We build machine-tending cells and sell them through dealers to small machine shops.
We need a six-axis collaborative robot arm with a protective jacket, for work beside people in coolant mist.

1. Payload 10 kg; reach 1300 mm from the shoulder axis to the tool face.
2. Turns of ±360°, except the elbow at ±160°. Speeds, from the base: 120, 120, 180, 225, 225 and 225°/s.
3. Repeatability ±0.05 mm.
4. At most 40 kg with its jacket, for two fitters to lift.
5. It runs from our control cabinet: 48 V, 390 W usual, 40 A for 3 s at most, with bus and stop lines in one cable. The cable ends in a size 3A hood and enters at the foot.
6. It stands on our pedestals: 220 mm across, four M8 bolts and two 5 mm pins on a 178 mm circle. Only the cable plug may overhang.
7. Tool face to ISO 9409-1-50-4-M6, with two eight-pin M8 sockets beside it, each giving 24 V at 1.5 A.
8. ISO 10218-1 and ISO/TS 15066. It must notice contact along the arm, not only at the tool. It holds its load when power fails, and a trapped person can be freed with the drives dead.
9. Hand-guiding keys and a status light near the tool, usable through the jacket.
10. 0 to 45 °C, IP54. The jacket leaves only foot and tool end bare, follows every turn, and comes off for washing without unbolting the arm.
11. A dealer can exchange any link with hand tools, threading no cable on site.
12. 400 arms a year, at a works cost of €9,500 without the cabinet.
13. We are a machining and assembly firm. Tooling for the whole arm may cost €120,000, and four fitters give about 16 hours an arm.

# The design

**What the shoulder must hold**

1. The worst case is the arm stretched level. The payload gives 10 × 9.81 × 1.30 = 128 N m at axis 2. The links beyond it, estimated at 22.3 kg with their centre 0.62 m out, give 136 N m, and the jacket about 3. The sum is 267 N m. At the elbow the payload gives 67 N m and the links, 7.8 kg about 0.5 m out, 38, together 105 N m.

2. The reach is split into 620 mm of upper arm, 559 mm of forearm and 121 mm from wrist centre to tool face. The forearm is cranked, so that the barrel of axis 5 stands beside axis 4 while the wrist centre stays on it.

**One joint design, three sizes**

3. Strain wave gears drive all axes. A planetary gear with 3 arc minutes of play would let the tool move 1300 × 0.00087 = 1.1 mm, against ±0.05 mm allowed.

4. A single joint size would save drawings. But the bought gear, motor, bearing and brake of the large joint weigh 3.07 kg, against 0.82 kg for the small one. Three large joints in elbow, forearm and wrist would add about 65 N m at the shoulder, which then needs 332 N m. So axes 1 and 2 get size 32, axis 3 size 25, and axes 4 to 6 size 20.

5. Motor torque × ratio × 0.75 efficiency gives:

| Axes | Motor gives | Joint rated / peak | Needed to hold | Motor speed needed / rated |
|---|---|---|---|---|
| 1, 2 | 3.6 × 120 × 0.75 = 324 N m | 270 / 346 N m | 267 N m on axis 2 | 2400 / 2600 rpm |
| 3 | 1.5 × 100 × 0.75 = 112 N m | 112 / 163 N m | 105 N m | 3000 / 3300 rpm |
| 4 to 6 | 0.54 × 100 × 0.75 = 40 N m | 40 / 50 N m | about 14 N m | 3750 / 4200 rpm |

   Peak torque takes 346 / 90 / 0.195 = 20 A in the large motor; its drive gives 30 A.

6. A spring-applied brake sits on each motor shaft. Through the gear it holds 4.5 × 120 = 540 N m on the large joints, 220 on axis 3 and 60 on the small ones, all above peak torque. A separate line from the cabinet opens one chosen brake when the drives are dead.

7. Motor current could serve to feel contact. But at 270 N m out, the gear loses about 90 N m, which is 69 N at the tool. So each joint has a four-spoke steel disc with strain gauges between gear and output. A crossed roller bearing, 90 × 130 × 16 mm on the large joints, takes the tilting load past it.

8. A 20-bit encoder reads each output: 2π × 1300 / 2²⁰ = 0.008 mm at full reach. A second one reads the motor.

9. Gear, sensor, motor and brake form a cartridge that is built on the bench and screwed into its casting. Six can be built side by side, which suits four fitters.

**Hollow links from few tools**

10. Base, five housings and forearm are cored sand castings in A356. Die casting would need seven dies, more than the tool budget bears, and steel cores can't be drawn from these branched hollows. Milling from solid wastes metal and machine hours. Housing walls are about 4.5 mm.

11. The upper arm is two cast ends on a 6061 tube, 100 mm across and 320 mm long. A single casting would need a long core for a plain pipe. At 346 N m the tube's 4 mm end wall sees 346,000 / 27,800 = 12 MPa before its screw holes. The bond on each 30 mm spigot sees 0.9 MPa in twist.

12. Links meet in a spigot with a ring of radial countersunk screws: twelve M6 on the large joints. An axial bolt flange would stand out beyond the 158 mm barrel and catch the jacket. The threads sit 0.1 mm off, so the screw cones draw the spigot onto its seat. A rubber band covers screws and gap, and rolls back for service.

**Wires through joints that turn twice round**

13. Outside cables would foul the jacket, so the harness runs through a steel tube in each joint, with bores of 18, 13 and 10.5 mm. The wires lie there in a slack lay, gripped at both ends.

14. The harness parts at couplers on the outputs of axes 1 to 5, and at the flange board on axis 6. No plug has to pass a tube: wires are threaded on the bench with bare ends. The supply has a 30 A fuse in the base and a 15 A one from axis 3 onward.

15. On axes 1 to 3 an aluminium block leads the drive's heat into the casting.

**A jacket that is not wrung**

16. One long sleeve would be twisted by up to a full turn at a joint. Instead each link has its own section. At each joint a nylon hoop in one cuff turns in a grooved track on the other, with 0.35 mm of play. Zips and slit rings let each section open round the standing arm. Only the short cuff at the flange is pulled on.

17. Six keys round a status light sit in the wrist's rear cap, under a clear 60 mm window.

**Making**

- Castings: machined at their mouths and painted. Seven patterns.
- Caps in PC-ABS, keypad in silicone, cable guides in rubber: moulded. Eight small moulds.
- Shells, cases, plates, flanges and shafts: turned in our own trade, then drilled or milled.
- Encoder brackets, clamp plates, shims and base cover: laser cut.
- Hoops and tracks: printed in PA12, without tools.
- Jacket panels: coated stretch fabric, 0.55 mm, drawn over pads, trimmed and sewn.
- Bought: gear sets, motors, bearings, brakes, encoders, seals and connectors.

**Assembly and service**

1. Put sensor, gear cup and output bearing in the shell.
2. Fit the rigid ring while the cup is round, then bring in the motor shaft with its cam, turning it slowly.
3. Fit motor case, rear plate, brake and code disc; screw the cartridge into its casting.
4. Add output flange, cable tube, encoders and drive board; thread the wires.
5. Build from the base outward, plugging couplers as links meet.
6. Fit tool flange and caps, and calibrate.
7. Bolt the arm down, then zip on the jacket.

To exchange a link, open the jacket, roll back the bands, undo the radial screws and part the couplers. Those of axis 1 are reached through the base cover, so there the arm comes off its pedestal first; at axis 6 the tool flange comes off. The upper arm is bonded, so it is exchanged whole.

**Check against the brief**

1. Reach: met, 620 + 559 + 121 = 1300 mm. Payload at full reach: to be tested. The shoulder has only 3 N m to spare and the elbow 7, less than the error in the estimated masses. A load whose centre lies more than 3 / 98 = 0.03 m beyond the tool face must be carried closer in. Before release the links must be weighed and both sums redone, also for stiff grease at 0 °C; if they fail, gear or motor must grow.
2. Speeds: met by motor speed. Turns: met by the joints themselves, though axis 2 cannot swing the arm through its pedestal, nor axis 5 a long tool through the forearm. There are no hard stops; the controller guards the limits. Wire life in twist is to be tested.
3. Repeatability: to be tested.
4. Mass: met, 34.5 kg estimated.
5. Supply: voltage and connector met. A large joint at peak torque and full speed draws 346 × 2.09 / 0.75 / 48 = 20 A before motor losses, so the cabinet must share out its 40 A, and the 30 A fuse must bear them for 3 s. Under the jacket the drives lower their current at 85 °C, so 390 W may not last without end; to be worked out in a heat balance, then tested at 45 °C.
6. Pedestal: met. The foot is 196 mm across, and the inlet reaches 106 mm from the axis.
7. Tool face and socket sizes: met. The 24 V supply, 3 A in all, must still be drawn on the flange board, then tested in a warm wrist.
8. Safety: holding met by calculation. Freeing a person, contact sensing and both standards are to be tested; a push straight through a joint's axis gives that joint no torque to feel. An opened brake lets a loaded arm sink, so the arm must be propped first; the buyer must say if the cabinet can open a brake in a power cut.
9. Keys: in place; their feel through the film is to be tested. ISO 10218-1 also asks for an enabling device and an emergency stop there; both must still be added.
10. IP54 and temperature: to be tested. The EPDM bands swell in oily coolant and must become nitrile rubber. Jacket removal: met, though the tool must come off to free the flange cuff. Wear of the turning cuffs is to be tested.
11. Link exchange: met but for slack in the leads, with calibration afterwards. The leads are drawn without a spare loop; one that lets the couplers be parted by hand must be added and tested.
12. Works cost: not costed; the bought parts must be quoted first. Three joint sizes, sand castings and turned parts serve it.
13. Tooling and hours: not costed; tools need prices, and a build must be timed. Seven patterns, eight small moulds, printed rings and bench-built cartridges serve them.

design.py (build123d, millimetres) builds the pieces and their assembly, and ends with product, the parts list, where each made piece names the folder of its shop programs. Part 1 of 4:

FILE: design.py
"""Six-axis collaborative arm, 10 kg and 1300 mm, in its protective jacket."""

import math
from bisect import bisect
from functools import cache
from types import SimpleNamespace

from build123d import *


# ---- Axes
SHOULDER_HEIGHT, UPPER_ARM, FOREARM, WRIST, SIDE_OFFSET = 152.5, 620, 559, 121, 34.5
LEAN, DROOP, ROLL = 18, 5, 4
RANGES, SPEEDS = (360, 360, 160, 360, 360, 360), (120, 120, 180, 225, 225, 225)
POSE = (0, LEAN, -90 - LEAN - DROOP, -90 - ROLL, 90, 0)
BASE_HEIGHT = 62  # to the gap of axis 1
SHOULDER_BRANCH, ELBOW_BRANCH, WRIST_BRANCH = 98, 80, 67  # from a barrel's axis to the next gap
ELBOW_HUB, WRIST_HUB = 72, 64  # from the gaps of axes 4 and 6 back to axes 3 and 5
SHOULDER_HUB = SHOULDER_HEIGHT - BASE_HEIGHT
ARM_STEP = SIDE_OFFSET + ELBOW_BRANCH - SHOULDER_BRANCH  # the gap of axis 3 beyond that of axis 2
ARM_HUB = SHOULDER_HUB - ARM_STEP
FOREARM_ROOT = FOREARM - ELBOW_HUB

# ---- Standard sizes, by thread
CAP_HEAD = {2: (3.8, 1.5), 3: (5.5, 2.5), 4: (7, 3), 5: (8.5, 4), 6: (10, 5), 8: (13, 6)}  # ISO 4762: head, key
SUNK_HEAD = {3: (6.72, 2), 4: (8.96, 2.5), 5: (11.2, 3), 6: (13.44, 4)}  # ISO 10642: head, key
PITCH = {2: 0.4, 3: 0.5, 4: 0.7, 5: 0.8, 6: 1, 8: 1.25}
CLEARANCE = {2: 2.4, 3: 3.4, 4: 4.5, 5: 5.5, 6: 6.6, 8: 9}  # ISO 273, medium
COUNTERBORE = {3: 6, 4: 8, 5: 10}
PLAY, SLIP, PRESS, BOND = 0.015, 0.04, 0.005, 0.025  # on the radius: a small and a large pilot, a bearing's journal, a bonded seat
LEAD, SUNK = 0.5, 0.3  # lead-in chamfer; a countersunk head below a round face
DOWELS, DOWEL_PLAY = {3: 8, 4: 10, 5: 12}, 0.03  # ISO 2338, diameter: length; pressed half way into one piece, sliding in the other
RING_DOWEL_PLAY = 0.2  # in the rigid ring, so that the dowel does not fight the pilot
DOWEL_D, DOWEL_ANGLE, DRAW = 4, 90, 0.1  # between two links; there the threads are offset, so that the screws' cones draw the spigot onto its seat
KEYWAYS, KEY_LENGTH = {2: (1.2, 1), 3: (1.8, 1.4)}, 10  # DIN 6885, width: depth in shaft and hub

# ---- What the three joint sizes share
GAP, RACE_Z, SLIDE_LIP, SLIDE_PLAY, MOUNT_THICKNESS, MOUNT_SEAT = 1, 8, 1.5, 0.15, 12, 5
CORD, SEAL_GAP, BAND, SQUEEZE = 1.5, 1.2, 1.5, 0.2  # an O-ring, free and closed; the band; what felt and rubber grips give
BAND_GRIP = 0.03  # what the stretched band gives on its seat
HOUSING_FACE = RACE_Z + SLIDE_LIP + SEAL_GAP
CLAMP_GAP = 0.15  # open between clamp ring and shell: more than an outer race can be under its width
SHIM, NIP, END_PLAY = 0.5, 0.02, 0.03  # shims are picked to the measured stack: an inner race is nipped, a motor shaft keeps end play
FELT_WIDTH, GRIP_LENGTH = 8, 8
GUIDE_LIP, GUIDE_WALL, GUIDE_FLOOR, GUIDE_LENGTH, GUIDE_PLAY, GUIDE_RIB = 1.5, 1, 8.5, 13, 0.3, 1
GUIDE_DRAFT = 3  # of the guide's hollow, where the blade that moulds the slit shuts on the core
SLIT, SLIT_ANGLE = 0.5, 302  # guide and grip open, and go round wires that lie in the tube
FLANGE_FLOOR, SENSOR_PILOT, BOSS_SCREWS, RING_SCREWS = 4, 3, 8, 16
CASE_FLANGE, GREASE_GAP, POTTING, REAR_ANGLES = 7, 0.5, 2, (22.5, 90, 157.5, 202.5, 270, 337.5)
TUBE_HUB, TUBE_PRESS, TUBE_SLIDE, TUBE_BALL_WIDTH, TUBE_BALL_FACE, TUBE_BALL_FLANGE = 2.5, 0.02, 0.002, 4, 1.1, (0.75, 0.8)
PLATE_RIM, PLATE_LENGTH, SEAL_WIDTH, SEAL_WALL, BALL_WIDTH, BALL_WALL = 4, 13, 4, 3.5, 7, 6
REAR_PLATE, REAR_PILOT, CLAMP_LENGTH, CLAMP_PITCH, RELIEF, SHAFT_FLAT = 8, 2, 5, 1, 2, 0.5
BRAKE_PILOT, BRAKE_HUB, CODE_HUB, CODE_DISC, READ_GAP, HEAD_HEIGHT, BRACKET, SHORT_PILLAR, PCB = 1, 3, 4.5, 1.5, 0.5, 3, 3, 12, 1.6
MAGNET_HUB, MAGNET_WALL, MAGNET_SLIT, MAGNET_JAW = 4, 4.5, 0.6, 2.2
HEAT_FACE, HEAT_PAD, HEAT_TOP, HEAT_AIR, HEAT_ANGLE, HEAT_SCREWS, HEAT_FOOT_R, HEAT_FLOOR = (15, 27), 1, 2, 1, 258, 10, 3.8, 2.5
PILLARS = {27: 6, 22: 6, SHORT_PILLAR: 8}  # length: stud
PILLAR_ANGLE, HEAD_ANGLES, HEAD_SCREWS = 60, (85, 155), 11
WALL, CAP_WALL, CAP_SPIGOT, LUG_R, LUG_DEPTH, POCKET_R = 4.5, 2, 2.5, 4.5, 11, 3.5
LIMITER_BORE, LIMITER_D, LIMITER_FLANGE_D, LIMITER_FLANGE = 3.2, 4.5, 6.5, 0.8


def joint_size(**sizes):
    """A joint's sizes, and the places along its axis that follow from them. z runs from the gap toward the cap."""
    s = SimpleNamespace(**sizes)
    s.race_end = RACE_Z + s.race_width
    s.seat_z, s.sensor_z, s.cup_z = s.race_end - NIP, s.race_end - SENSOR_PILOT, s.race_end + s.sensor_rim + s.hub_step
    s.plate_z = s.cup_z + s.cup_length
    s.ring_z, s.case_z, s.collar_end = s.plate_z - s.ring_width, s.plate_z + PLATE_RIM, s.plate_z + s.ring_width + 1
    s.hub_z, s.gauge_r = s.sensor_z - POTTING - 1, s.tube_r + 8
    s.stack_z = s.plate_z + PLATE_LENGTH + 1 + s.winding
    s.stack_end = s.stack_z + s.stack
    s.case_end = s.stack_end + s.winding + 1 + REAR_PILOT
    s.brake_z = s.case_end + REAR_PLATE
    s.brake_end = s.brake_z - BRAKE_PILOT + s.brake_length
    s.bracket_z = s.brake_z + s.pillar
    s.code_z = s.bracket_z - HEAD_HEIGHT - READ_GAP - CODE_DISC - CODE_HUB
    s.magnet_z = s.bracket_z + BRACKET + HEAD_HEIGHT + READ_GAP
    s.board_z = s.bracket_z + BRACKET + SHORT_PILLAR
    s.seam_z = s.length - s.cap_depth
    s.lug_z, s.heat_z = s.seam_z + CAP_SPIGOT, s.board_z - HEAT_TOP
    s.mount_r, s.rim_screw_r, s.pillar_r = (s.race_out + s.shell_r) / 2, (s.rim_r + s.race_in) / 2, s.board.pillar_r
    s.gear_case_r, s.motor_case_r, s.code_r = s.ring_r + s.mount_screw[0] - 0.5, s.stator_r + 8, s.rear_r + 6.5
    s.dowel_r, s.lead_z, s.key_z, s.flat_z = s.spigot_r - s.rim / 2, s.stack_end + 1.5, s.brake_z + 1 + KEY_LENGTH / 2, s.code_z + CODE_HUB / 2
    return s


# Drive boards: radius, centre hole, pillars' radius, and where the power connectors begin
BIG_BOARD = SimpleNamespace(name="large", r=51, hole=11, pillar_r=46.5, power_r=16, signal_r=43, power="Main power", power_on=("Main power", 16), motor="Main motor")
MIDDLE_BOARD = SimpleNamespace(name="medium", r=43, hole=9, pillar_r=38, power_r=15, signal_r=35, power="Power", power_on=("Main power", 12), motor="Motor")
LITTLE_BOARD = SimpleNamespace(name="small", r=35, hole=7.5, pillar_r=29, power_r=10, signal_r=28, power="Power", power_on=("Power", 10), motor="Motor")

# Motor (rated, peak) and holds are N m at the motor shaft; rated and peak are at the joint, behind a gear that passes on 75 %.
# Inside the joints, cap screws are of class 12.9, tightened to 1.6 (M3), 3.8 (M4), 8 (M5), 15 (M6) and 37 N m (M8).
LARGE = joint_size(
    name="32", r=79, length=206, dome=[(40, 0), (56, 14), (68, 30), (75.5, 49), (78, 62), (79, 80)], cap_depth=32, lug_r=58,
    count=12, spigot_r=71, spigot=18, rim=11, web=6, radial_screw=(6, 16), rim_screw=(5, 30), pin=5,
    sensor_rim=8, hub_step=2, hub_r=27, rim_r=35.5, spoke=6,
    race_in=45, race_out=65, race_width=16, race_face=5, shell_r=73, shell_step=32, mount_screw=(4, 35), slide_ring=4.5,
    ratio=120, cup_r=40.5, guard_r=43, cup_length=42, boss_r=26, boss_bore=13, boss=5, cup_clamp=3, boss_screw_r=20, boss_screw=(8, 20),
    ring_r=55, ring_width=14, ring_screw_r=50, ring_screw=(5, 35), cam_screw=(3, 16),
    front_r=20, rear_r=15, seat_r=19, thread_r=18, shaft_bore=12, tube_r=11, journal_r=10, tube_bore=9, lane_r=4.5, tube_ball=("F6704", 27),
    stator_r=42.5, rotor_r=27, stack=32, winding=4.5, brake_r=42, brake_length=18, key=3, pillar=27, board=BIG_BOARD,
    drop_r=59, wire=3.4, motor_lead=4.5, motor=(3.6, 10), per_amp=0.195, rpm=2600, holds=4.5, rated=270, peak=346,
    grams=dict(race=750, gear=890, motor=800, brake=630, potting=30))
MEDIUM = joint_size(
    name="25", r=64, length=188, dome=[(34, 0), (45, 11), (53, 25), (58.5, 40), (62, 56), (64, 80)], cap_depth=42, lug_r=49.5,
    count=8, spigot_r=57, spigot=16, rim=10, web=6, radial_screw=(5, 12), rim_screw=(4, 25), pin=4,
    sensor_rim=6, hub_step=2, hub_r=21, rim_r=26.5, spoke=6,
    race_in=35, race_out=50, race_width=13, race_face=4, shell_r=58, shell_step=27, mount_screw=(4, 30), slide_ring=3,
    ratio=100, cup_r=31, guard_r=33, cup_length=34, boss_r=20, boss_bore=10, boss=4, cup_clamp=3, boss_screw_r=15, boss_screw=(6, 16),
    ring_r=42.5, ring_width=10, ring_screw_r=37.5, ring_screw=(4, 30), cam_screw=(3, 12),
    front_r=17.5, rear_r=12.5, seat_r=16, thread_r=15, shaft_bore=9.5, tube_r=8.5, journal_r=7.5, tube_bore=6.5, lane_r=3.5, tube_ball=("F6702", 21),
    stator_r=30, rotor_r=20, stack=28, winding=4.5, brake_r=31, brake_length=13, key=3, pillar=22, board=MIDDLE_BOARD,
    drop_r=50, wire=1.8, motor_lead=3.5, motor=(1.5, 4.3), per_amp=0.155, rpm=3300, holds=2.2, rated=112, peak=163,
    grams=dict(race=350, gear=420, motor=385, brake=250, potting=13))
SMALL = joint_size(
    name="20", r=49, length=168, dome=[(27, 0), (37, 9), (44, 21), (47.5, 35), (48.5, 46), (49, 60)], cap_depth=38, lug_r=41,
    count=8, spigot_r=43, spigot=13, rim=7, web=5, radial_screw=(4, 10), rim_screw=(3, 25), pin=3,
    sensor_rim=4, hub_step=1, hub_r=16, rim_r=19.5, spoke=4,
    race_in=25, race_out=40, race_width=13, race_face=4, shell_r=45, shell_step=25, mount_screw=(3, 30), slide_ring=2.7,
    ratio=100, cup_r=25, guard_r=26.5, cup_length=29, boss_r=16, boss_bore=8, boss=3, cup_clamp=2, boss_screw_r=12, boss_screw=(5, 12),
    ring_r=35, ring_width=7.5, ring_screw_r=31, ring_screw=(3, 25), cam_screw=(3, 10),
    front_r=15, rear_r=10, seat_r=13, thread_r=12, shaft_bore=8, tube_r=7, journal_r=6, tube_bore=5.25, lane_r=2.5, tube_ball=("F6701", 18),
    stator_r=25, rotor_r=16.5, stack=14, winding=5, brake_r=25, brake_length=13, key=2, pillar=22, board=LITTLE_BOARD,
    drop_r=40, wire=1.8, motor_lead=2.6, motor=(0.54, 1.7), per_amp=0.124, rpm=4200, holds=0.6, rated=40, peak=50,
    grams=dict(race=270, gear=240, motor=135, brake=170, potting=6))
SIZES, COOLED = (LARGE, MEDIUM, SMALL), (LARGE, MEDIUM)

# ---- Links under the cloth. A neck is (x, radius) along a housing's branch
SHOULDER_NECK = [(0, 70), (40, 73), (78, 79)]
LOWER_NECK, UPPER_NECK = [(0, 72), (50, 69), (90, 61), (135, 53), (175, 50)], [(0, 57), (40, 56), (80, 52), (125, 50)]
ELBOW_NECK = [(0, 42), (32, 45), (48, 52), (63, 64)]
WRIST_NECK = [(0, 43), (28, 45), (52, 49)]
ARM_TUBE_R, ARM_TUBE_WALL, ARM_SPIGOT, ARM_SPIGOT_WALL, ARM_SCREWS, ARM_SCREW = 50, 4, 30, 8, 8, (4, 10)
ARM_TUBE_LENGTH = UPPER_ARM - LOWER_NECK[-1][0] - UPPER_NECK[-1][0]
# The forearm's crank: x, height of its middle, half width, half height
CRANK = [(0, 74, 45, 46), (60, 70, 43, 45), (130, 49, 39, 43), (210, 8, 36, 41), (290, -30, 37, 40), (370, -56, 39, 40), (440, -66, 42, 42), (462, -67, 43, 43)]
ROOT_NECK = [(432, 38), (452, 45), (472, 49)]

# ---- Base
FOOT_R, FOOT_HEIGHT, FLARE_R, FLARE_TOP, COLUMN_R = 98, 13, 90, 32, 79.6
BOLT_R, BOLT_D, BOLT_POCKET, PIN_D = 89, 9, 20, 5  # two pins, and four M8 bolts on ISO 7089 washers, tightened to 20 N m before the jacket goes on
BASE_BORE, BASE_THROAT, COVER_R, COVER, COVER_SCREW_R, COVER_SEAL_R = 67, 60, 78.5, 2, 74, 69
PAD_FACE, PAD_WIDTH, PAD_TOP, INLET_Z = 90, 52, 36, 21
INLET_D, INLET_SCREWS, INLET_SIZE, INLET_LENGTH, PLUG_LENGTH, GLAND_LENGTH = 21, 30, 27, 16, 26, 14  # size 3A bulkhead housing and hood
LATCH_PIN, SUPPLY_CABLE, FERRITE_D, FERRITE_LENGTH, FERRITE_FLAP = 5, 11, 22, 34, 18

# ---- Flange unit, in the frame of axis 6
TOOL_FACE = WRIST_HUB - WRIST
TOOL_SPIGOT_R, TOOL_RECESS_R, TOOL_SCREW_R, TOOL_SCREW, TOOL_STEP = 31.5, 15.75, 25, 6, 6  # ISO 9409-1-50-4-M6
TOOL_PLATE_R, TOOL_PLATE, TOOL_PILOT, PLATE_SCREW_R, PLATE_SCREW_ANGLES = 42, 8, 4, 36, [a + b for a in range(0, 360, 90) for b in (30, 60)]
COLLAR_R, COLLAR_NOSE_R, COLLAR_NOSE, COLLAR_WAIST = 47, 44, 3, -21
COLLAR_END = TOOL_FACE + TOOL_STEP + TOOL_PLATE
COLLAR_BORE, FLANGE_BOARD_R, FLANGE_BOARD_Z, FLANGE_BOARD_SCREW_R, BOARD_SPACER = 30, 36, -20, 33, 2
COLLAR_LEDGE = FLANGE_BOARD_Z - BOARD_SPACER
SOCKET_ANGLES, SOCKET_Z, SOCKET_THREAD, SOCKET_SEAT, SOCKET_DEPTH, SOCKET_PROUD = (180, 270), -34, 8, 46, 9, 5.5  # M8 x 1, IEC 61076-2-104
BUTTONS, BUTTON_RING, BUTTON_R, KEYPAD_R, KEYPAD_WEB, POST_RING, POST, KEY_BOARD_R = 6, 13.5, 4.5, 20.5, 1.2, 24, 4.5, 27.5
KEY_SQUEEZE, KEY_PROUD, PLUNGER = 0.6, 1, 0.4  # the board presses the rim of the mat against the cap

# ---- Connectors with their plugs: length, width, height. On a board: kind, angle, radius of the middle, and how far aside
CONNECTORS = {"Main power": (26, 15.5, 8.2), "Main motor": (26, 22, 8.2), "Power": (20, 10, 5.2), "Motor": (20, 12, 5.2),
              "Signal": (7.2, 10.8, 4.4), "Tool": (5, 20, 8.6), "Sensor": (5, 6, 3), "Gauge": (7.2, 13.3, 4.4), "Bus": (12, 5, 10), "Fuse": (24, 10, 14),
              "Brake": (7.2, 7, 4.4), "Encoder": (7.2, 8.3, 4.4), "Torque": (7.2, 9.5, 4.4), "Keypad": (7.2, 12, 4.4)}
# JST GH: each pin-out has a pole count of its own, so that no lead fits the socket of another circuit
SIGNAL_POLES = {"Brake": 3, "Encoder": 4, "Torque": 5, "Signal": 6, "Keypad": 7, "Gauge": 8}
# Pins that go through the board: how far behind the middle, places across, hole
PINS = {"Main power": (11, (-3.6, 3.6), 2.7), "Main motor": (11, (-7, 0, 7), 2.7), "Power": (7.7, (-2.5, 2.5), 1.9), "Motor": (8, (-3.5, 0, 3.5), 1.9)}
SENSOR_BOARD, SENSOR_BOARD_X, SENSOR_SCREW_X, SENSOR_SCREWS, WASHER = (19, 40), 19.5, 2, 33, 1
SENSOR_CONNECTORS, GAUGE_HOLE, GAUGE_ANGLE, FOIL = {"drive": ("Sensor", 0, -6), "gauges": ("Gauge", 0, -5.5, -12)}, 8, 90, 0.3
COUPLER_ANGLES, COUPLER_EAR, EAR_R, FUSE_AT = {"power": 135, "bus": 225}, 2, 3.2, ("Fuse", 0, 22, -36)  # on an output flange
FLANGE_CONNECTORS = {"power": ("Power", 270, 19), "bus": ("Signal", 135, 17), "tool 1": ("Tool", 180, 24), "tool 2": ("Tool", 90, 24)}
KEYPAD_CONNECTOR = ("Keypad", 80, 14)
LANES, POLES = {"plus": 85, "minus": 155, "bus": 230, "sensor": 15}, ("plus", "minus")  # angle in a tube
LAY = 270  # slack: half way along a tube the wires lie this far round it
MOTOR_ANGLE, BRAKE_ANGLE, BUS_CABLE, TOOL_CABLE, SIGNAL_CABLE, THERMISTOR_LEAD = 240, 205, 2.4, 2.2, 1.6, 1.2


def drive_connectors(b):
    middle, (onward, start) = b.power_r + CONNECTORS[b.power][0] / 2, b.power_on
    keypad = {"keypad": ("Keypad", 33, b.signal_r)} if b is LITTLE_BOARD else {}
    return {"power": (b.power, 120, middle), "power on": (onward, 0, start + CONNECTORS[onward][0] / 2), "motor": (b.motor, MOTOR_ANGLE, middle),
            "bus": ("Signal", 180, 20), "bus on": ("Signal", 327, b.signal_r), "sensor": ("Torque", 60, 17),
            "motor encoder": ("Encoder", HEAD_ANGLES[0], b.signal_r), "output encoder": ("Encoder", HEAD_ANGLES[1], b.signal_r),
            "brake": ("Brake", BRAKE_ANGLE, b.signal_r), "winding": ("Sensor", 276, b.signal_r + 2)} | keypad


def couplers(s):
    """The in-line plugs on an output flange, where the harness parts when a link comes off."""
    kinds = {"power": s.board.power, "bus": "Bus"}
    return {name: (kind, COUPLER_ANGLES[name], s.journal_r + (4.5 if name == "bus" else s.wire) + CONNECTORS[kind][0] / 2, 0) for name, kind in kinds.items()}


# ---- Jacket
CLOTH, NAVY = 0.55, "#3a4f63 plastic"
EASE, INNER_CUFF, OUTER_CUFF, INNER_END, OUTER_END = 2.5, 1.55, 5, -3, -8
RING_WALL, RING_PLAY, RING_END, TONGUE, RING_SCARF = 1, 0.35, 2.7, 2, 30
HEM_HEIGHT, HEM_R, HEM_Z, HEM_WIDTH, HEM_THICKNESS = 37, 83, -28, 5.5, 1.5
HEM_STITCHES, STITCH_DEPTH, HEM_TAB_ANGLE, HEM_TAB = (48.5, 53), 0.7, 300, 45
TAPE, TAPE_WIDTH, SEAM_LAP, SEAM_TAPE, ZIP = 0.6, 5, 6, 0.3, 1
WINDOW_R, WINDOW_FILM, WINDOW_Z = 30, 0.5, SMALL.length + 1.2
GATHER_DEPTH, GATHER_REACH, PLEAT_DEPTH, PLEAT_REACH = 5, 20, 1.3, 32
FACET_TURN, FACET_SAG, CROTCH = 16, 0.4, 6
PLEATS = (1, 0, -1, 0.5, 1, -1, 0.4, 1, 0.3, -1, 0.6)
BAG = SimpleNamespace(length=SMALL.length, dome=[(32, 0), (44, 11), (54, 24), (58, 38), (59, 52)])
HOOD = SimpleNamespace(length=SMALL.length, dome=[(27, 0), (37, 9), (45, 21), (50, 35), (52, 46), (53, 60)])
CUFF_PAD, WRIST_SLACK = 4, 6
BAG_CUFF = SMALL.r + CUFF_PAD + OUTER_CUFF
# The slack sleeve between the barrels: x along the link, y from and to, z from and to.
ARM_SLEEVE = [(0, -76, 76, 20, 190), (45, -81, 81, 20, 196), (90, -77, 82, 20, 177), (125, -72, 76, 22, 165), (160, -68, 72, 25, 160),
              (200, -61, 66, 28, 158), (250, -61, 66, 29, 157), (300, -58, 65, 30, 154), (350, -57, 64, 31, 150), (410, -58, 62, 31, 154),
              (480, -56, 62, 31, 169), (530, -61, 67, 30, 183), (575, -66, 71, 30, 194), (620, -62, 63, 32, 190)]
FOREARM_SLEEVE = [(0, -54, 54, -4, 160), (30, -58, 58, -5, 168), (50, -58, 58, -6, 163), (70, -57, 57, -7, 151), (90, -56, 56, -12, 138),
                  (130, -53, 53, -21, 119), (170, -51, 51, -35, 97), (210, -49, 49, -51, 67), (250, -48, 48, -64, 41), (290, -49, 49, -82, 23),
                  (330, -50, 50, -98, 9), (370, -51, 51, -108, 1), (410, -51, 51, -113, -6), (450, -54, 54, -120, -12),
                  (470, -55, 55, -122, -12), (FOREARM_ROOT + INNER_END, -55, 55, -122, -12)]
# Elastic gathers wind round the sleeve: (angle from the outer seam, station along the sleeve).
ARM_GATHERS = [[(0, 121), (25, 142), (70, 182), (180, 234)],
               [(0, 347), (35, 326), (75, 292), (180, 242)],
               [(0, 355), (35, 374), (80, 412), (180, 460)]]
FOREARM_GATHERS = [[(0, 276), (42, 301), (80, 269), (116, 230), (150, 188), (180, 160)],
                   [(0, 318), (42, 315), (84, 320), (118, 332), (180, 358)]]
# Folds: side of the sleeve, both ends as seen from that side, bow, height
ARM_FOLDS = [(1, 39, -17, 133, -65, 4, 6, 11), (1, 37, -37, 118, -67, -1, 5, 11), (1, 2, -73, 103, -71, -5, 3, 11), (1, 44, -7, 127, -19, -2, 4, 11),
             (1, 42, 13, 116, 11, 0, 4, 11), (1, 42, 25, 125, 29, -2, 5, 11), (1, 34, 33, 138, 41, 5, 5, 11), (1, 37, 36, 120, 76, 5, 5, 13),
             (1, -26, 70, 58, 79, 4, 3, 9), (1, 26, 64, 104, 79, 2, 3, 9), (1, 96, -35, 163, -63, -3, 4, 13), (1, 130, 12, 343, 0, -6, 5, 13),
             (1, 141, -13, 328, -17, -6, 5, 11), (1, 171, -42, 301, -41, -5, 4, 11), (1, 135, 27, 204, 11, 4, 4, 11), (1, 151, 40, 219, 27, 5, 4, 11),
             (1, 186, 53, 311, 47, 5, 3, 15), (1, 303, 54, 397, 55, 3, 3, 9), (1, 318, 43, 385, 45, 2, 4, 9), (1, 329, 31, 374, 32, 1, 3, 9),
             (1, 325, -27, 379, -31, 3, 4, 9), (1, 314, -40, 395, -43, 3, 4, 9), (1, 302, -49, 408, -52, 1, 3, 9), (1, 361, 10, 588, 27, 1, 5, 13),
             (1, 372, -23, 547, 8, 6, 5, 11), (1, 397, -43, 589, 7, 5, 7, 11), (1, 498, -49, 583, -10, -2, 5, 11), (1, 392, 51, 592, 40, 3, 5, 13),
             (1, 374, 32, 508, 35, 2, 4, 11), (1, 488, 61, 608, 62, 1, 4, 11), (1, 504, -53, 587, -66, -3, 4, 13), (-1, 100, 52, 205, 40, 3, 4, 12),
             (-1, 100, -48, 205, -36, -3, 4, 12), (-1, 270, 44, 430, 42, 3, 4, 11), (-1, 270, -38, 430, -36, -3, 4, 11), (-1, 250, 14, 450, 18, -3, 4, 11),
             (-1, 250, -12, 450, -14, 3, 4, 11), (-1, 440, 36, 540, 46, 3, 4, 12), (-1, 440, -32, 540, -42, -3, 4, 12)]
FOREARM_FOLDS = [(-1, 479, -110, 342, -24, 2, 5, 13), (-1, 480, -92, 353, -6, -8, 6, 13), (-1, 457, -113, 322, -39, 5, 5, 11), (-1, 418, -110, 330, -68, 3, 4, 11),
                 (-1, 451, -41, 353, -1, -7, 5, 13), (-1, 407, -53, 313, 6, 3, 4, 11), (-1, 473, -80, 466, -12, 8, 4, 9), (-1, 343, -92, 224, -26, 1, 4, 11),
                 (-1, 330, -70, 254, -15, 1, 4, 11), (-1, 322, -45, 274, -8, 0, 4, 11), (-1, 319, -90, 189, -32, -2, 3, 11), (-1, 214, -26, 55, 149, -4, 7, 13),
                 (-1, 187, -26, 66, 116, 2, 5, 13), (-1, 258, -10, 90, 134, -11, 5, 15), (-1, 286, -1, 159, 100, -5, 4, 11), (-1, 55, 6, 56, 125, -16, 5, 13),
                 (-1, 55, 15, 3, 131, 11, 5, 15), (-1, 59, -6, -50, -1, -16, 5, 11), (-1, 41, 11, -37, 23, -11, 4, 11), (-1, -49, 6, -27, 126, 7, 3, 13),
                 (1, 470, -50, 340, -70, 6, 4, 14), (1, 470, -90, 350, -92, -4, 4, 13), (1, 440, -30, 320, -28, 4, 4, 13), (1, 320, -60, 220, -24, 3, 4, 13),
                 (1, 280, 0, 90, 70, 10, 5, 15), (1, 220, -14, 60, 30, -6, 5, 15), (1, 20, 20, -20, 130, 12, 4, 15)]
SHOULDER_FOLDS = [(1, -90, 30, 76, 10, 0, 4, 9), (-1, -90, 36, 76, 10, 0, 4, 9), (1, -90, 70, 60, 24, 3, 4, 12), (-1, -90, 78, 60, 26, -3, 4, 12),
                  (1, -80, 120, 30, 64, 6, 3, 14), (-1, -80, 130, 30, 70, 4, 3, 14)]
ELBOW_FOLDS = [(1, -60, 34, 50, 12, 2, 4, 10), (-1, -60, 30, 50, 12, -2, 4, 10), (1, -58, 74, 30, 34, 4, 3, 12), (-1, -58, 80, 30, 36, 3, 3, 12)]
WRIST_FOLDS = [(1, -32, 20, -30, 145, 0, 5, 16), (1, -12, 20, -9, 150, 0, 10, 28), (1, 12, 20, 15, 150, 0, 9, 26),
               (1, 36, 10, 42, 125, -3, 3, 10), (-1, 36, 10, 40, 125, -3, 3, 10), (-1, -58, 76, 24, 36, 3, 2, 12)]
SKIRT_FOLDS = [(1, -95, -11, 95, -18, 0, 3, 5), (-1, -95, -18, 95, -11, 0, 3, 5)]


def sin(degrees):
    return math.sin(math.radians(degrees))


def cos(degrees):
    return math.cos(math.radians(degrees))


def polar(r, angle):
    return r * cos(angle), r * sin(angle)


def circle_of(r, count, first=0):
    return [polar(r, first + 360 * k / count) for k in range(count)]


def spread(first, last, count):
    return [first + (last - first) * k / count for k in range(count + 1)]


def mix(a, b, share):
    return tuple(u + (v - u) * share for u, v in zip(a, b))


def through(rows):
    """A smooth curve through rows (x, a, b, ...) that never overshoots them: x gives [a, b, ...]."""
    xs = [row[0] for row in rows]
    rates = [[(v - u) / (b[0] - a[0]) for u, v in zip(a[1:], b[1:])] for a, b in zip(rows, rows[1:])]
    slopes = [rates[0], *([2 * p * q / (p + q) if p * q > 0 else 0 for p, q in zip(a, b)] for a, b in zip(rates, rates[1:])), rates[-1]]

    @cache
    def at(x):
        k = min(max(bisect(xs, x) - 1, 0), len(xs) - 2)
        h = xs[k + 1] - xs[k]
        t = min(max((x - xs[k]) / h, 0), 1)
        return [(1 + 2 * t) * (1 - t) ** 2 * a + t * (1 - t) ** 2 * h * p + t * t * (3 - 2 * t) * b + t * t * (t - 1) * h * q
                for a, b, p, q in zip(rows[k][1:], rows[k + 1][1:], slopes[k], slopes[k + 1])]
    return at


def housing(size, hub, neck, end, socket=None, end_z=None):
    """A barrel for a joint of that size, with a branch at the height hub that ends in the next joint's socket, or in a spigot for the arm tube."""
    return SimpleNamespace(size=size, hub=hub, neck=neck, girth=through(neck), end=end, socket=socket, end_z=hub if end_z is None else end_z)


SHOULDER = housing(LARGE, SHOULDER_HUB, SHOULDER_NECK, SHOULDER_BRANCH, LARGE)
ARM_LOWER = housing(LARGE, SHOULDER_HUB, LOWER_NECK, LOWER_NECK[-1][0] + ARM_SPIGOT)
ARM_UPPER = housing(MEDIUM, ARM_HUB, UPPER_NECK, UPPER_NECK[-1][0] + ARM_SPIGOT)
ELBOW = housing(SMALL, ELBOW_HUB, ELBOW_NECK, ELBOW_BRANCH, MEDIUM)
FOREARM_LINK = housing(SMALL, CRANK[0][1], ROOT_NECK, FOREARM_ROOT, SMALL, -WRIST_BRANCH)
WRIST_LINK = housing(SMALL, WRIST_HUB, WRIST_NECK, WRIST_BRANCH, SMALL)

# ---- Frames of the joints: origin in the gap, z toward the cap, x along the housing's branch
OUT = Vector(0, -1, 0)
ARM_WAY, FOREARM_WAY = Vector(-sin(LEAN), 0, cos(LEAN)), Vector(cos(DROOP), 0, -sin(DROOP))
CRANK_WAY = FOREARM_WAY.cross(OUT) * cos(ROLL) - OUT * sin(ROLL)
TOOL_WAY = CRANK_WAY.cross(FOREARM_WAY)
SHOULDER_AT = Vector(0, 0, SHOULDER_HEIGHT)
ELBOW_AT = SHOULDER_AT + ARM_WAY * UPPER_ARM + OUT * SIDE_OFFSET
WRIST_AT = ELBOW_AT + FOREARM_WAY * FOREARM
J1 = Plane((0, 0, BASE_HEIGHT), OUT, (0, 0, 1)).location
J2 = Plane(SHOULDER_AT + OUT * SHOULDER_BRANCH, ARM_WAY, OUT).location
J3 = Plane(ELBOW_AT + OUT * ELBOW_BRANCH, -ARM_WAY, OUT).location
J4 = Plane(ELBOW_AT + FOREARM_WAY * ELBOW_HUB, OUT, -FOREARM_WAY).location
J5 = Plane(WRIST_AT + CRANK_WAY * WRIST_BRANCH, -FOREARM_WAY, CRANK_WAY).location
J6 = Plane(WRIST_AT + TOOL_WAY * WRIST_HUB, CRANK_WAY, -TOOL_WAY).location


# ---- Features

LOW = (Align.CENTER, Align.CENTER, Align.MIN)
HIGH = (Align.CENTER, Align.CENTER, Align.MAX)


def chamfered(profile):
    """The corners of a profile of (r, z) or (r, z, chamfer)."""
    points = []
    for before, here, after in zip(profile[-1:] + profile, profile, profile[1:] + profile[:1]):
        points += [mix(here[:2], to[:2], here[2] / math.dist(here[:2], to[:2])) for to in (before, after)] if len(here) > 2 else [here]
    return points


def half_section(profile):
    with BuildSketch(Plane.XZ) as sketch:
        Polygon(*chamfered(profile), align=None)
    return sketch.sketch


def holes(name, points, z, way, d, depth, **more):
    """Holes along z that enter at that height; more may give tap and thread, counterbore, lead, ream or through."""
    return SimpleNamespace(**dict(name=name, points=points, z=z, way=way, d=d, depth=depth, tap=0, counterbore=None, lead=0, ream=False, through=False) | more)


def tapped(name, points, z, way, size, thread, through=False, **more):
    return holes(name, points, z, way, size - PITCH[size], thread + (0 if through else 3 * PITCH[size]), tap=size, thread=thread, through=through, **more)


def dowel_seats(name, points, z, way, d):
    return holes(name, points, z, way, d, DOWELS[d] / 2 + 1, ream=True)


def dowel_slides(name, points, z, way, d):
    return holes(name, points, z, way, d + DOWEL_PLAY, DOWELS[d] / 2 + 1, ream=True, lead=0.3)


def clear(name, points, z, way, size, depth, **more):
    return holes(name, points, z, way, CLEARANCE[size], depth, through=True, **more)


def cutter(profile):
    with BuildPart() as part:
        revolve(half_section([(0, profile[0][1]), *profile, (0, profile[-1][1])]), Axis.Z)
    return part.part


def drill(groups):
    cutters = []
    for h in groups:
        wide, deep = (h.tap, h.thread) if h.tap else h.counterbore or (h.d, h.depth)
        tool = cutter([(wide / 2 + h.lead, 0)] * bool(h.lead) + [(wide / 2, h.lead), (wide / 2, deep)] + [(h.d / 2, deep), (h.d / 2, h.depth)] * (deep < h.depth))
        cutters += [Plane((x, y, h.z), z_dir=(0, 0, h.way)) * tool for x, y in h.points]
    add(cutters, mode=Mode.SUBTRACT)


def radially(r, z, angles):
    """Places on a round face, with z pointing out of it."""
    return [Rot(0, 0, a) * Pos(r, 0, z) * Rot(0, 90, 0) for a in angles]


def ring_angles(count):
    return [(k + 0.5) * 360 / count for k in range(count)]


def screw_ring(s, r, draw=0):
    return radially(r, draw - s.spigot / 2, ring_angles(s.count))


def sink(places, size, depth):
    """Countersunk holes that go in from places on a round face."""
    r, top = CLEARANCE[size] / 2, 2 * LEAD
    head = SUNK_HEAD[size][0] / 2 + SUNK + top
    tool = cutter([(head, top), (r, top - head + r), (r, -depth)])
    with Locations(*places):
        add(tool, mode=Mode.SUBTRACT)


# ---- The joint cartridge's made pieces, in the joint's frame

def mount_points(s):
    return circle_of(s.mount_r, s.count, 180 / s.count)


def clamp_points(s):
    return circle_of(s.mount_r, 4)


def rear_points(s):
    return [polar(s.stator_r + 4, angle) for angle in REAR_ANGLES]


def ring_points(s):
    return circle_of(s.ring_screw_r, RING_SCREWS, 180 / RING_SCREWS)


def ring_dowel_points(s):
    return [(s.ring_screw_r, 0)]


def brake_points(s):
    return circle_of(s.brake_r - 4, 3, PILLAR_ANGLE)


def pillar_points(s):
    return circle_of(s.pillar_r, 3, PILLAR_ANGLE)


def shell_dowel_points(s):
    return [polar(s.mount_r, 180 - 360 / s.count)]


def rim_points(s):
    return circle_of(s.rim_screw_r, s.count, 180 / s.count)


def rim_dowel_points(s):
    return circle_of(s.rim_screw_r, 2)


def boss_points(s):
    return circle_of(s.boss_screw_r, BOSS_SCREWS, 180 / BOSS_SCREWS)


def cam_points(s):
    return circle_of((s.front_r + s.shaft_bore) / 2, 4, 45)


def ring_thread(s):
    return s.ring_screw[1] - s.ring_width - PLATE_RIM - CASE_FLANGE + 1.5


def shell_profile(s):
    """Its wall lies close round the cup and keeps the grease at the teeth. The rear bore centres rigid ring, front plate and motor case,
    and takes the front plate before the cam meets the cup."""
    face, rim, wall = RACE_Z + CLAMP_GAP, s.race_in + s.race_face + GREASE_GAP, s.race_end + s.sensor_rim + GREASE_GAP
    return [(s.race_out, face, 0.3), (s.shell_r - SLIP, face, 0.3), (s.shell_r - SLIP, s.shell_step, LEAD), (s.gear_case_r, s.shell_step),
            (s.gear_case_r, s.collar_end, LEAD), (s.ring_r + PLAY, s.collar_end, LEAD), (s.ring_r + PLAY, s.ring_z), (s.guard_r, s.ring_z, LEAD),
            (s.guard_r, wall, LEAD), (rim, wall), (rim, s.race_end + 1, LEAD), *race_relief(s), (s.race_out, s.race_end)]


def race_relief(s):
    """The shoulder bears on the outer race only."""
    r = s.race_out - s.race_face
    return [(r, s.race_end + 1), (r, s.race_end)]


def shell_holes(s):
    face = RACE_Z + CLAMP_GAP
    return [clear("mounting", mount_points(s), face, 1, s.mount_screw[0], s.shell_step - face),
            holes("dowel", shell_dowel_points(s), face, 1, s.pin + DOWEL_PLAY, s.shell_step - face, ream=True, through=True),
            tapped("clamp ring", clamp_points(s), face, 1, s.mount_screw[0], 8.5),
            dowel_seats("ring dowel", ring_dowel_points(s), s.ring_z, -1, s.pin),
            tapped("rigid ring", ring_points(s), s.ring_z, -1, s.ring_screw[0], ring_thread(s))]


def make_shell(s):
    with BuildPart() as part:
        revolve(half_section(shell_profile(s)), Axis.Z)
        drill(shell_holes(s))
    return part.part


def motor_case_profile(s):
    back, pilot = s.case_z + CASE_FLANGE, s.ring_r + PLAY - SLIP
    return [(s.stator_r - 1, s.case_z, LEAD), (pilot, s.case_z, LEAD), (pilot, back, LEAD), (s.motor_case_r, back), (s.motor_case_r, s.case_end, LEAD),
            (s.stator_r + BOND, s.case_end, LEAD), (s.stator_r + BOND, s.stack_z), (s.stator_r - 1, s.stack_z)]


def motor_case_holes(s):
    return [clear("rigid ring", ring_points(s), s.case_z, 1, s.ring_screw[0], CASE_FLANGE), tapped("rear plate", rear_points(s), s.case_end, -1, 3, 7.5)]


def lead_hole(s):
    """Where the motor's leads leave its case: place, diameter, depth."""
    return radially(s.motor_case_r, s.lead_z, [MOTOR_ANGLE])[0], math.ceil(s.motor_lead + 4), s.motor_case_r - s.stator_r + 1


def make_motor_case(s):
    place, d, depth = lead_hole(s)
    with BuildPart() as part:
        revolve(half_section(motor_case_profile(s)), Axis.Z)
        with BuildSketch(Plane.XY.offset(s.case_z + CASE_FLANGE)):  # flutes for the ring's screws and their driver
            with PolarLocations(s.ring_screw_r + 5, RING_SCREWS, 180 / RING_SCREWS):
                SlotCenterToCenter(10, COUNTERBORE[s.ring_screw[0]])
        extrude(amount=s.case_end - s.case_z, mode=Mode.SUBTRACT)
        drill(motor_case_holes(s))
        with Locations(place):
            Cylinder(d / 2, depth, align=HIGH, mode=Mode.SUBTRACT)
    return part.part


def clamp_ring_profile(s):
    inner, outer = s.race_out - s.race_face, s.r - s.slide_ring
    return [(inner, GAP, LEAD), (outer, GAP, LEAD), (outer, RACE_Z, LEAD), (inner, RACE_Z, LEAD)]


def clamp_ring_holes(s):
    return [clear("screws", mount_points(s) + clamp_points(s), GAP, 1, s.mount_screw[0], RACE_Z - GAP, counterbore=(COUNTERBORE[s.mount_screw[0]], MOUNT_SEAT - GAP))]


def make_clamp_ring(s):
    with BuildPart() as part:
        revolve(half_section(clamp_ring_profile(s)), Axis.Z)
        drill(clamp_ring_holes(s))
    return part.part


def slide_ring_profile(s):
    """Free to grow and shrink; an O-ring presses its lip against the clamp ring and seals it to the housing."""
    inner, outer, bore, back = s.r - s.slide_ring + SLIDE_PLAY, s.r - BAND + 0.3, s.shell_r + SLIDE_PLAY, RACE_Z + SLIDE_LIP
    return [(inner, GAP, 0.3), (outer, GAP, 0.3), (outer, back, 0.3), (bore, back), (bore, RACE_Z, 0.3), (inner, RACE_Z)]


def make_slide_ring(s):
    with BuildPart() as part:
        revolve(half_section(slide_ring_profile(s)), Axis.Z)
    return part.part


def sensor_board_place(s):
    return Pos(SENSOR_BOARD_X, 0, -s.web - WASHER) * Rot(180, 0, 0)


def sensor_screw_points(x=0):
    return [(x + SENSOR_SCREW_X, side * SENSOR_SCREWS / 2) for side in (-1, 1)]


def holder_place(s, angle, r, aside):
    """A coupler or fuse holder in the output flange's recess, with z pointing out of it."""
    return Rot(0, 0, angle) * Pos(r, aside, -s.web) * Rot(180, 0, 0)


def ear(kind):
    length, width, _ = CONNECTORS[kind]
    return EAR_R + 0.3 - length / 2, (width / 2 + EAR_R) * (1 if kind == "Bus" else -1)


def ear_points(s):
    holders = [*couplers(s).values(), *[FUSE_AT] * (s is LARGE)]
    return [tuple((holder_place(s, *where) * Pos(*ear(kind))).position)[:2] for kind, *where in holders]


def output_flange_profile(s):
    recess, shoulder = s.spigot_r - s.rim, s.race_in + s.race_face
    return [(recess, -s.spigot, LEAD), (s.spigot_r - SLIP, -s.spigot, 1), (s.spigot_r - SLIP, 0, LEAD), (shoulder, 0), (shoulder, RACE_Z - SHIM),
            (s.race_in, RACE_Z - SHIM), (s.race_in, s.sensor_z, LEAD), (s.rim_r, s.sensor_z, LEAD), (s.rim_r, s.hub_z),
            (s.journal_r, s.hub_z, 0.3), (s.journal_r, -s.web, 0.3), (recess, -s.web)]


def rim_screw_seat(s):
    """How deep the heads of the screws to the torque sensor are sunk."""
    return s.rim_screw[0] + 0.5


def output_flange_holes(s):
    size = s.rim_screw[0]
    return [clear("sensor screws", rim_points(s), s.sensor_z, -1, size, s.web + s.sensor_z - rim_screw_seat(s)),
            holes("screw heads", rim_points(s), -s.web, 1, CLEARANCE[size], rim_screw_seat(s), counterbore=(COUNTERBORE[size], rim_screw_seat(s))),
            tapped("sensor board", sensor_screw_points(SENSOR_BOARD_X), -s.web, 1, 2, 5), tapped("couplers", ear_points(s), -s.web, 1, 3, 5),
            holes("gauge lead", [polar(s.gauge_r, GAUGE_ANGLE)], -s.web, 1, GAUGE_HOLE, s.web + FLANGE_FLOOR, through=True),
            dowel_seats("link dowel", [polar(s.dowel_r, DOWEL_ANGLE)], -s.spigot, 1, DOWEL_D),
            dowel_slides("sensor dowels", rim_dowel_points(s), s.sensor_z, -1, s.pin)]


def make_output_flange(s):
    with BuildPart() as part:
        revolve(half_section(output_flange_profile(s)), Axis.Z)
        with BuildSketch(Plane.XY.offset(FLANGE_FLOOR)):  # pocket for the gauges' lead, round the cable tube's hub
            Circle(s.rim_r)
            Circle(s.tube_r + TUBE_HUB, mode=Mode.SUBTRACT)
        extrude(amount=s.hub_z - FLANGE_FLOOR, mode=Mode.SUBTRACT)
        drill(output_flange_holes(s))
        with Locations(*screw_ring(s, s.spigot_r, DRAW)):
            Cylinder(s.radial_screw[0] / 2, s.rim + 1, align=HIGH, mode=Mode.SUBTRACT)
    return part.part


def race_shim_radii(s):
    return s.race_in + 0.15, s.race_in + s.race_face


def make_race_shim(s):
    return make_ring(*race_shim_radii(s), 0, SHIM)


def torque_sensor_profile(s):
    bore, rim, back = s.tube_r + 0.3, s.race_in + s.race_face, s.race_end + s.sensor_rim
    return [(bore, s.sensor_z, LEAD), (s.race_in, s.sensor_z, LEAD), (s.race_in, s.seat_z), (rim, s.seat_z), (rim, back, LEAD), (s.boss_r, back),
            (s.boss_r, s.cup_z), (s.boss_bore - PLAY, s.cup_z), (s.boss_bore - PLAY, s.cup_z + 2, 0.3), (bore, s.cup_z + 2)]


def torque_sensor_holes(s):
    return [tapped("rim", rim_points(s), s.sensor_z, 1, s.rim_screw[0], SENSOR_PILOT + s.sensor_rim, True),
            dowel_seats("dowels", rim_dowel_points(s), s.sensor_z, 1, s.pin),
            tapped("hub", boss_points(s), s.sensor_z, 1, s.boss_screw[0], s.cup_z - s.sensor_z, True)]


def sensor_window(s):
    """One of the four arc slots that leave the spokes: radius, width, and the angle from a spoke to the middle of the slot's end."""
    r, width = (s.hub_r + s.rim_r) / 2, s.rim_r - s.hub_r
    return r, width, math.degrees(math.asin((s.spoke + width) / 2 / r))


def sensor_windows(s):
    r, width, end = sensor_window(s)
    with BuildSketch(Plane.XY.offset(s.sensor_z)) as sketch:
        for spoke in range(0, 360, 90):
            SlotArc(Edge.make_circle(r, start_angle=spoke + end, end_angle=spoke + 90 - end), width)
    return sketch.sketch


def make_torque_sensor(s):
    with BuildPart() as part:
        revolve(half_section(torque_sensor_profile(s)), Axis.Z)
        extrude(sensor_windows(s), SENSOR_PILOT + s.sensor_rim, dir=(0, 0, 1), mode=Mode.SUBTRACT)
        drill(torque_sensor_holes(s))
    return part.part


def cup_clamp_holes(s):
    return [clear("hub", boss_points(s), 0, 1, s.boss_screw[0], s.cup_clamp)]


def make_cup_clamp(s):
    """Ends where the flexspline's boss does, and keeps the screws' heads off the diaphragm."""
    with BuildPart() as part:
        with BuildSketch():
            Circle(s.boss_r)
            Circle(s.boss_bore, mode=Mode.SUBTRACT)
        extrude(amount=s.cup_clamp)
        drill(cup_clamp_holes(s))
    return part.part


def front_plate_profile(s):
    z, seal, seat, hub = s.plate_z, s.front_r + SEAL_WALL, s.front_r + BALL_WALL, min(s.stator_r - 1.5, s.front_r + 11)
    lip, end = z + SEAL_WIDTH + 0.5, z + PLATE_LENGTH
    return [(seal, z, LEAD), (s.ring_r, z, LEAD), (s.ring_r, z + PLATE_RIM, LEAD), (hub, z + PLATE_RIM), (hub, end, LEAD), (seat, end, LEAD),
            (seat, end - BALL_WIDTH), (seal, end - BALL_WIDTH), (seal - 1, end - BALL_WIDTH - 0.5), (seal - 1, lip), (seal, lip)]


def front_plate_holes(s):
    return [clear("rigid ring", ring_points(s), s.plate_z, 1, s.ring_screw[0], PLATE_RIM)]


def make_front_plate(s):
    with BuildPart() as part:
        revolve(half_section(front_plate_profile(s)), Axis.Z)
        drill(front_plate_holes(s))
    return part.part


def rear_plate_profile(s):
    z, seat, outer = s.case_end - REAR_PILOT, s.rear_r + BALL_WALL, max(s.motor_case_r, s.pillar_r + 4)
    floor, recess = z + BALL_WIDTH + END_PLAY + SHIM, s.brake_z - BRAKE_PILOT
    return [(seat, z, LEAD), (s.stator_r, z, LEAD), (s.stator_r, s.case_end), (outer, s.case_end, LEAD), (outer, s.brake_z, LEAD),
            (s.brake_r + PLAY, s.brake_z, 0.2), (s.brake_r + PLAY, recess), (seat - 2, recess, 0.3), (seat - 2, floor), (seat, floor)]


def rear_plate_holes(s):
    return [clear("motor case", rear_points(s), s.brake_z, -1, 3, REAR_PLATE),
            tapped("pillars", pillar_points(s), s.brake_z, -1, 3, REAR_PLATE + REAR_PILOT * (s.pillar_r < s.stator_r), True),
            tapped("brake", brake_points(s), s.brake_z - BRAKE_PILOT, -1, 3, REAR_PLATE + REAR_PILOT - BRAKE_PILOT, True)]


def make_rear_plate(s):
    with BuildPart() as part:
        revolve(half_section(rear_plate_profile(s)), Axis.Z)
        drill(rear_plate_holes(s))
    return part.part


def motor_shaft_profile(s):
    nose, collar, rear, end = s.plate_z - 3, s.plate_z + PLATE_LENGTH, s.case_end - REAR_PILOT, s.code_z + CODE_HUB + CODE_DISC
    return [(s.shaft_bore, nose, LEAD), (s.front_r + PRESS, nose, LEAD), (s.front_r + PRESS, collar), (s.front_r + 2, collar), (s.front_r + 2, s.stack_z - 1),
            (s.front_r + 1, s.stack_z), (s.seat_r - BOND, s.stack_z), (s.seat_r - BOND, s.stack_end - 1, LEAD), (s.thread_r, s.stack_end - 1),
            (s.thread_r, rear, LEAD), (s.rear_r + PRESS, rear), (s.rear_r + PRESS, rear + BALL_WIDTH), (s.rear_r - PLAY, rear + BALL_WIDTH + 1),
            (s.rear_r - PLAY, end, LEAD), (s.shaft_bore, end, LEAD)]


def motor_shaft_holes(s):
    return [tapped("wave generator", cam_points(s), s.plate_z - 3, 1, 3, 6.5)]


def thread_relief(s):
    """Root radius, and where it begins."""
    return s.thread_r - 0.8, s.stack_end - 1


def key_place(s):
    return radially(s.rear_r - KEYWAYS[s.key][0], s.key_z, [0])[0]

def make_motor_shaft(s):
    root, z = thread_relief(s)
    with BuildPart() as part:
        revolve(half_section(motor_shaft_profile(s)), Axis.Z)
        revolve(half_section([(root, z), (s.seat_r, z), (s.seat_r, z + RELIEF), (root, z + RELIEF)]), Axis.Z, mode=Mode.SUBTRACT)
        with Locations((s.rear_r - SHAFT_FLAT, 0, s.flat_z)):  # flat for the code disc's set screw
            Box(2, s.rear_r, 4, align=(Align.MIN, Align.CENTER, Align.CENTER), mode=Mode.SUBTRACT)
        with BuildSketch(Plane(key_place(s))):  # keyway for the brake's hub
            SlotOverall(KEY_LENGTH, s.key)
        extrude(amount=s.key, mode=Mode.SUBTRACT)
        drill(motor_shaft_holes(s))
    return part.part


def rotor_clamp_profile(s):
    outer, end = s.seat_r + 3.5, s.stack_end + CLAMP_LENGTH
    return [(s.thread_r, s.stack_end), (outer, s.stack_end, 0.3), (outer, end, 0.3), (s.thread_r, end)]


def rotor_clamp_holes(s):
    return [holes("pin spanner", circle_of(s.thread_r + 2.2, 2), s.stack_end + CLAMP_LENGTH, -1, 2, 3)]


def make_rotor_clamp(s):
    with BuildPart() as part:
        revolve(half_section(rotor_clamp_profile(s)), Axis.Z)
        drill(rotor_clamp_holes(s))
    return part.part


def cable_tube_profile(s):
    """Pressed into the output flange's hub up to its shoulder. The far journal, ground in the same setting, carries a ball bearing and the magnet ring."""
    spigot, journal, end = s.journal_r + TUBE_PRESS, s.journal_r - TUBE_SLIDE, s.magnet_z + CODE_DISC + MAGNET_HUB
    return [(s.tube_bore, -s.web, 0.2), (spigot, -s.web, 0.3), (spigot, s.hub_z), (s.tube_r, s.hub_z), (s.tube_r, s.bracket_z - 4),
            (journal, s.bracket_z - 2), (journal, end, 0.3), (s.tube_bore, end, 0.2)]


def make_cable_tube(s):
    with BuildPart() as part:
        revolve(half_section(cable_tube_profile(s)), Axis.Z)
    return part.part


def tube_wires(s):
    return {"plus": s.wire, "minus": s.wire, "bus": BUS_CABLE, "sensor": SIGNAL_CABLE}


def cable_guide_body(s):
    """A funnel in the drive board that grips each wire and lines the mouth of the turning tube. z runs from its lip into the tube."""
    neck, tail, under = s.board.hole + SQUEEZE / 2, s.tube_bore - GUIDE_PLAY, GUIDE_WALL + PCB
    with BuildPart() as part:
        revolve(half_section([(0, 0), (s.board.hole + GUIDE_LIP, 0), (s.board.hole + GUIDE_LIP - 0.05, GUIDE_WALL), (neck + 0.05, GUIDE_WALL), (neck, under + 0.4),
                              (tail, under + 2.6), (tail - 0.15, GUIDE_LENGTH, LEAD), (0, GUIDE_LENGTH)]), Axis.Z)
        with Locations((-s.board.hole, 0, GUIDE_WALL)):  # a rib in the board's notch keeps it from turning
            Cone(GUIDE_RIB, GUIDE_RIB - 0.05, PCB, align=LOW)
        for wire, d in tube_wires(s).items():
            with Locations(polar(s.lane_r, -LANES[wire])):
                Cone(d / 2 - 0.15, d / 2, GUIDE_LENGTH, align=LOW, mode=Mode.SUBTRACT)
        for angle, length in [(SLIT_ANGLE, 2 * s.board.hole), *((angle, s.lane_r) for angle in LANES.values())]:  # one slit in from the rim, which branches to each hole
            with BuildSketch(Plane.YZ.rotated((0, 0, -angle))):
                Polygon((-SLIT / 2, 0), (SLIT / 2, 0), (SLIT / 2 + 0.13, GUIDE_LENGTH), (-SLIT / 2 - 0.13, GUIDE_LENGTH), align=None)
            extrude(amount=length, mode=Mode.SUBTRACT)
    return part.part


def cable_guide_room(s):
    neck, tail, under = s.board.hole - GUIDE_WALL, s.tube_bore - GUIDE_PLAY - GUIDE_WALL, GUIDE_WALL + PCB
    throat, lean = under + 2.1, math.tan(math.radians(GUIDE_DRAFT))
    return cutter([(s.board.hole, 0), (neck, GUIDE_WALL), (neck - lean * PCB, under), (tail, throat), (tail - lean * (GUIDE_FLOOR - throat), GUIDE_FLOOR)])


def make_cable_guide(s):
    with BuildPart() as part:
        add(cable_guide_body(s))
        add(cable_guide_room(s), mode=Mode.SUBTRACT)
    return part.part


def pair(r, angle, apart):
    return [(r * cos(angle) - y * sin(angle), r * sin(angle) + y * cos(angle)) for y in (-apart / 2, apart / 2)]


def head_points(s, angle):
    return pair(s.code_r + 3, angle, HEAD_SCREWS)


def heat_block_r(board):
    """The middle of the bridge's six transistors."""
    return board.power_r + 18


def heat_block_points(s, angle=HEAT_ANGLE):
    return pair(bracket_r(s) + 4, angle, HEAT_SCREWS)


def heat_block_outline(s):
    """Corners (x, y, radius), with x toward the casting's ledge: a face under the transistors, and an arm with the foot."""
    (x, y), r, (long, wide) = heat_block_points(s, 0)[1], heat_block_r(s.board), HEAT_FACE
    near, far = (pair(r + way * long / 2, MOTOR_ANGLE - HEAT_ANGLE, wide) for way in (-1, 1))
    end, half = x + HEAT_FOOT_R, y + HEAT_FOOT_R
    armpit = mix(*far, (-half - far[0][1]) / (far[1][1] - far[0][1]))
    return [(*near[0], 1), (*far[0], 1), (*armpit, 6), (end, -half, HEAT_FOOT_R), (end, half, HEAT_FOOT_R), (r + 4, half, HEAT_FOOT_R), (*near[1], 1)]


def heat_block_step(s):
    """The underside clears the bracket, and steps to the ledge: x of the step, and z before and behind it."""
    under = s.bracket_z + BRACKET + HEAT_AIR
    return bracket_r(s) + HEAT_AIR * (s.lug_z < under), under, s.lug_z


def heat_block_holes(s):
    return [clear("ledge", heat_block_points(s, 0), s.heat_z, -1, 3, s.heat_z - s.lug_z, counterbore=(COUNTERBORE[3], s.heat_z - s.lug_z - HEAT_FLOOR))]


def make_heat_block(s):
    """Leads the bridge's heat into the casting, and touches neither bracket nor motor."""
    x, under, foot = heat_block_step(s)
    with BuildPart() as part:
        with BuildSketch(Plane.XY.offset(s.heat_z)):
            Polygon(*(corner[:2] for corner in heat_block_outline(s)), align=None)
            for *corner, r in heat_block_outline(s):
                fillet(vertices().sort_by_distance((*corner, 0))[0], r)
        extrude(amount=min(under, foot) - s.heat_z)
        for z, side in ((under, Align.MAX), (foot, Align.MIN)):
            with Locations((x, 0, z)):
                Box(s.r, s.r, LUG_DEPTH, align=(side, Align.CENTER, Align.MAX), mode=Mode.SUBTRACT)
        drill(heat_block_holes(s))
    return part.part


def bracket_r(s):
    return s.pillar_r + 5


def encoder_bracket_holes(s):
    return [clear("pillars", pillar_points(s), BRACKET, -1, 3, BRACKET),
            tapped("read heads", [point for angle in HEAD_ANGLES for point in head_points(s, angle)], BRACKET, -1, 2, BRACKET, True)]


def make_encoder_bracket(s):
    with BuildPart() as part:
        with BuildSketch():
            Circle(bracket_r(s))
            Circle(s.tube_ball[1] / 2, mode=Mode.SUBTRACT)
        extrude(amount=BRACKET)
        drill(encoder_bracket_holes(s))
    return part.part


# ---- Boards, bare

def power_pins(connectors):
    """Where the pins of the power and motor connectors go through a board, and their holes."""
    ways = {"power": 1, "power on": -1, "motor": -1}
    return [(Rot(0, 0, angle) * Pos(r + ways[name] * PINS[kind][0], y), PINS[kind][2])
            for name, (kind, angle, r) in connectors.items() if name in ways for y in PINS[kind][1]]


def round_board(r, hole, points, d, others=()):
    with BuildPart() as part:
        with BuildSketch():
            Circle(r)
            if hole:
                Circle(hole, mode=Mode.SUBTRACT)
            for place, size in others:
                with Locations(place):
                    Circle(size / 2, mode=Mode.SUBTRACT)
            with Locations(*points):
                Circle(d / 2, mode=Mode.SUBTRACT)
        extrude(amount=PCB)
    return part.part


def flange_board_points():
    return circle_of(FLANGE_BOARD_SCREW_R, 4, 45)


def post_points():
    return circle_of(POST_RING, 3)


def make_drive_board(board):
    notch = Pos(-board.hole, 0), 2 * GUIDE_RIB
    return round_board(board.r, board.hole, pillar_points(board), 3.2, [notch, *power_pins(drive_connectors(board))])


def make_flange_board():
    return round_board(FLANGE_BOARD_R, LITTLE_BOARD.hole, flange_board_points(), 3.2, power_pins(FLANGE_CONNECTORS))


def make_keypad_board():
    return round_board(KEY_BOARD_R, 0, post_points(), 2.7)


def make_sensor_board():
    with BuildPart() as part:
        with BuildSketch():
            Rectangle(*SENSOR_BOARD)
            with Locations(*sensor_screw_points()):
                Circle(1.1, mode=Mode.SUBTRACT)
        extrude(amount=PCB)
    return part.part


# ---- Housings, in the frame of the joint that they hold

def dome_r(s, z):
    return through([(d, r) for r, d in s.dome])(s.length - z)[0]


def cap_spigot_r(s):
    return round(2 * (dome_r(s, s.seam_z + CAP_SPIGOT + 1) - CAP_WALL - 0.4)) / 2


def mouth_r(s):
    return cap_spigot_r(s) - 2.5


def end_place(link):
    """The frame at the end of a branch: z points out of it, x along the barrel's axis."""
    return Plane((link.end, 0, link.end_z), (0, 0, 1), (1, 0, 0)).location


def branch_axis(link):
    return Axis((0, 0, link.end_z), (1, 0, 0))


def crank(wall=0):
    row = through(CRANK)
    with BuildPart() as part:
        for x in spread(CRANK[0][0], CRANK[-1][0], 10):
            z, width, height = row(x)
            with BuildSketch(Plane((x, 0, z), (0, 0, 1), (1, 0, 0))):
                with BuildLine():
                    add([Edge.make_ellipse(height - 1.1 * wall + 0.5, width - wall, start_angle=a, end_angle=a + 90) for a in range(0, 360, 90)])
                make_face()
        loft()
    return part.part


def neck_section(link, wall, beyond):
    """Half a section through a branch: its neck, less the wall, then straight lines through (x, radius) to its end."""
    first, last = link.neck[0][0], link.neck[-1][0]
    slope = lambda x: link.girth(x + 0.5)[0] - link.girth(x - 0.5)[0]
    curve = [(x, link.end_z + link.girth(x)[0] - wall * math.hypot(1, slope(x))) for x in spread(first, min(last, beyond[0][0] - wall), 6)]
    with BuildSketch(Plane.XZ) as sketch:
        with BuildLine():
            Spline(*curve)
            Polyline(curve[-1], *((x, link.end_z + r) for x, r in beyond), (beyond[-1][0], link.end_z), (first, link.end_z), curve[0])
        make_face()
    return sketch.sketch
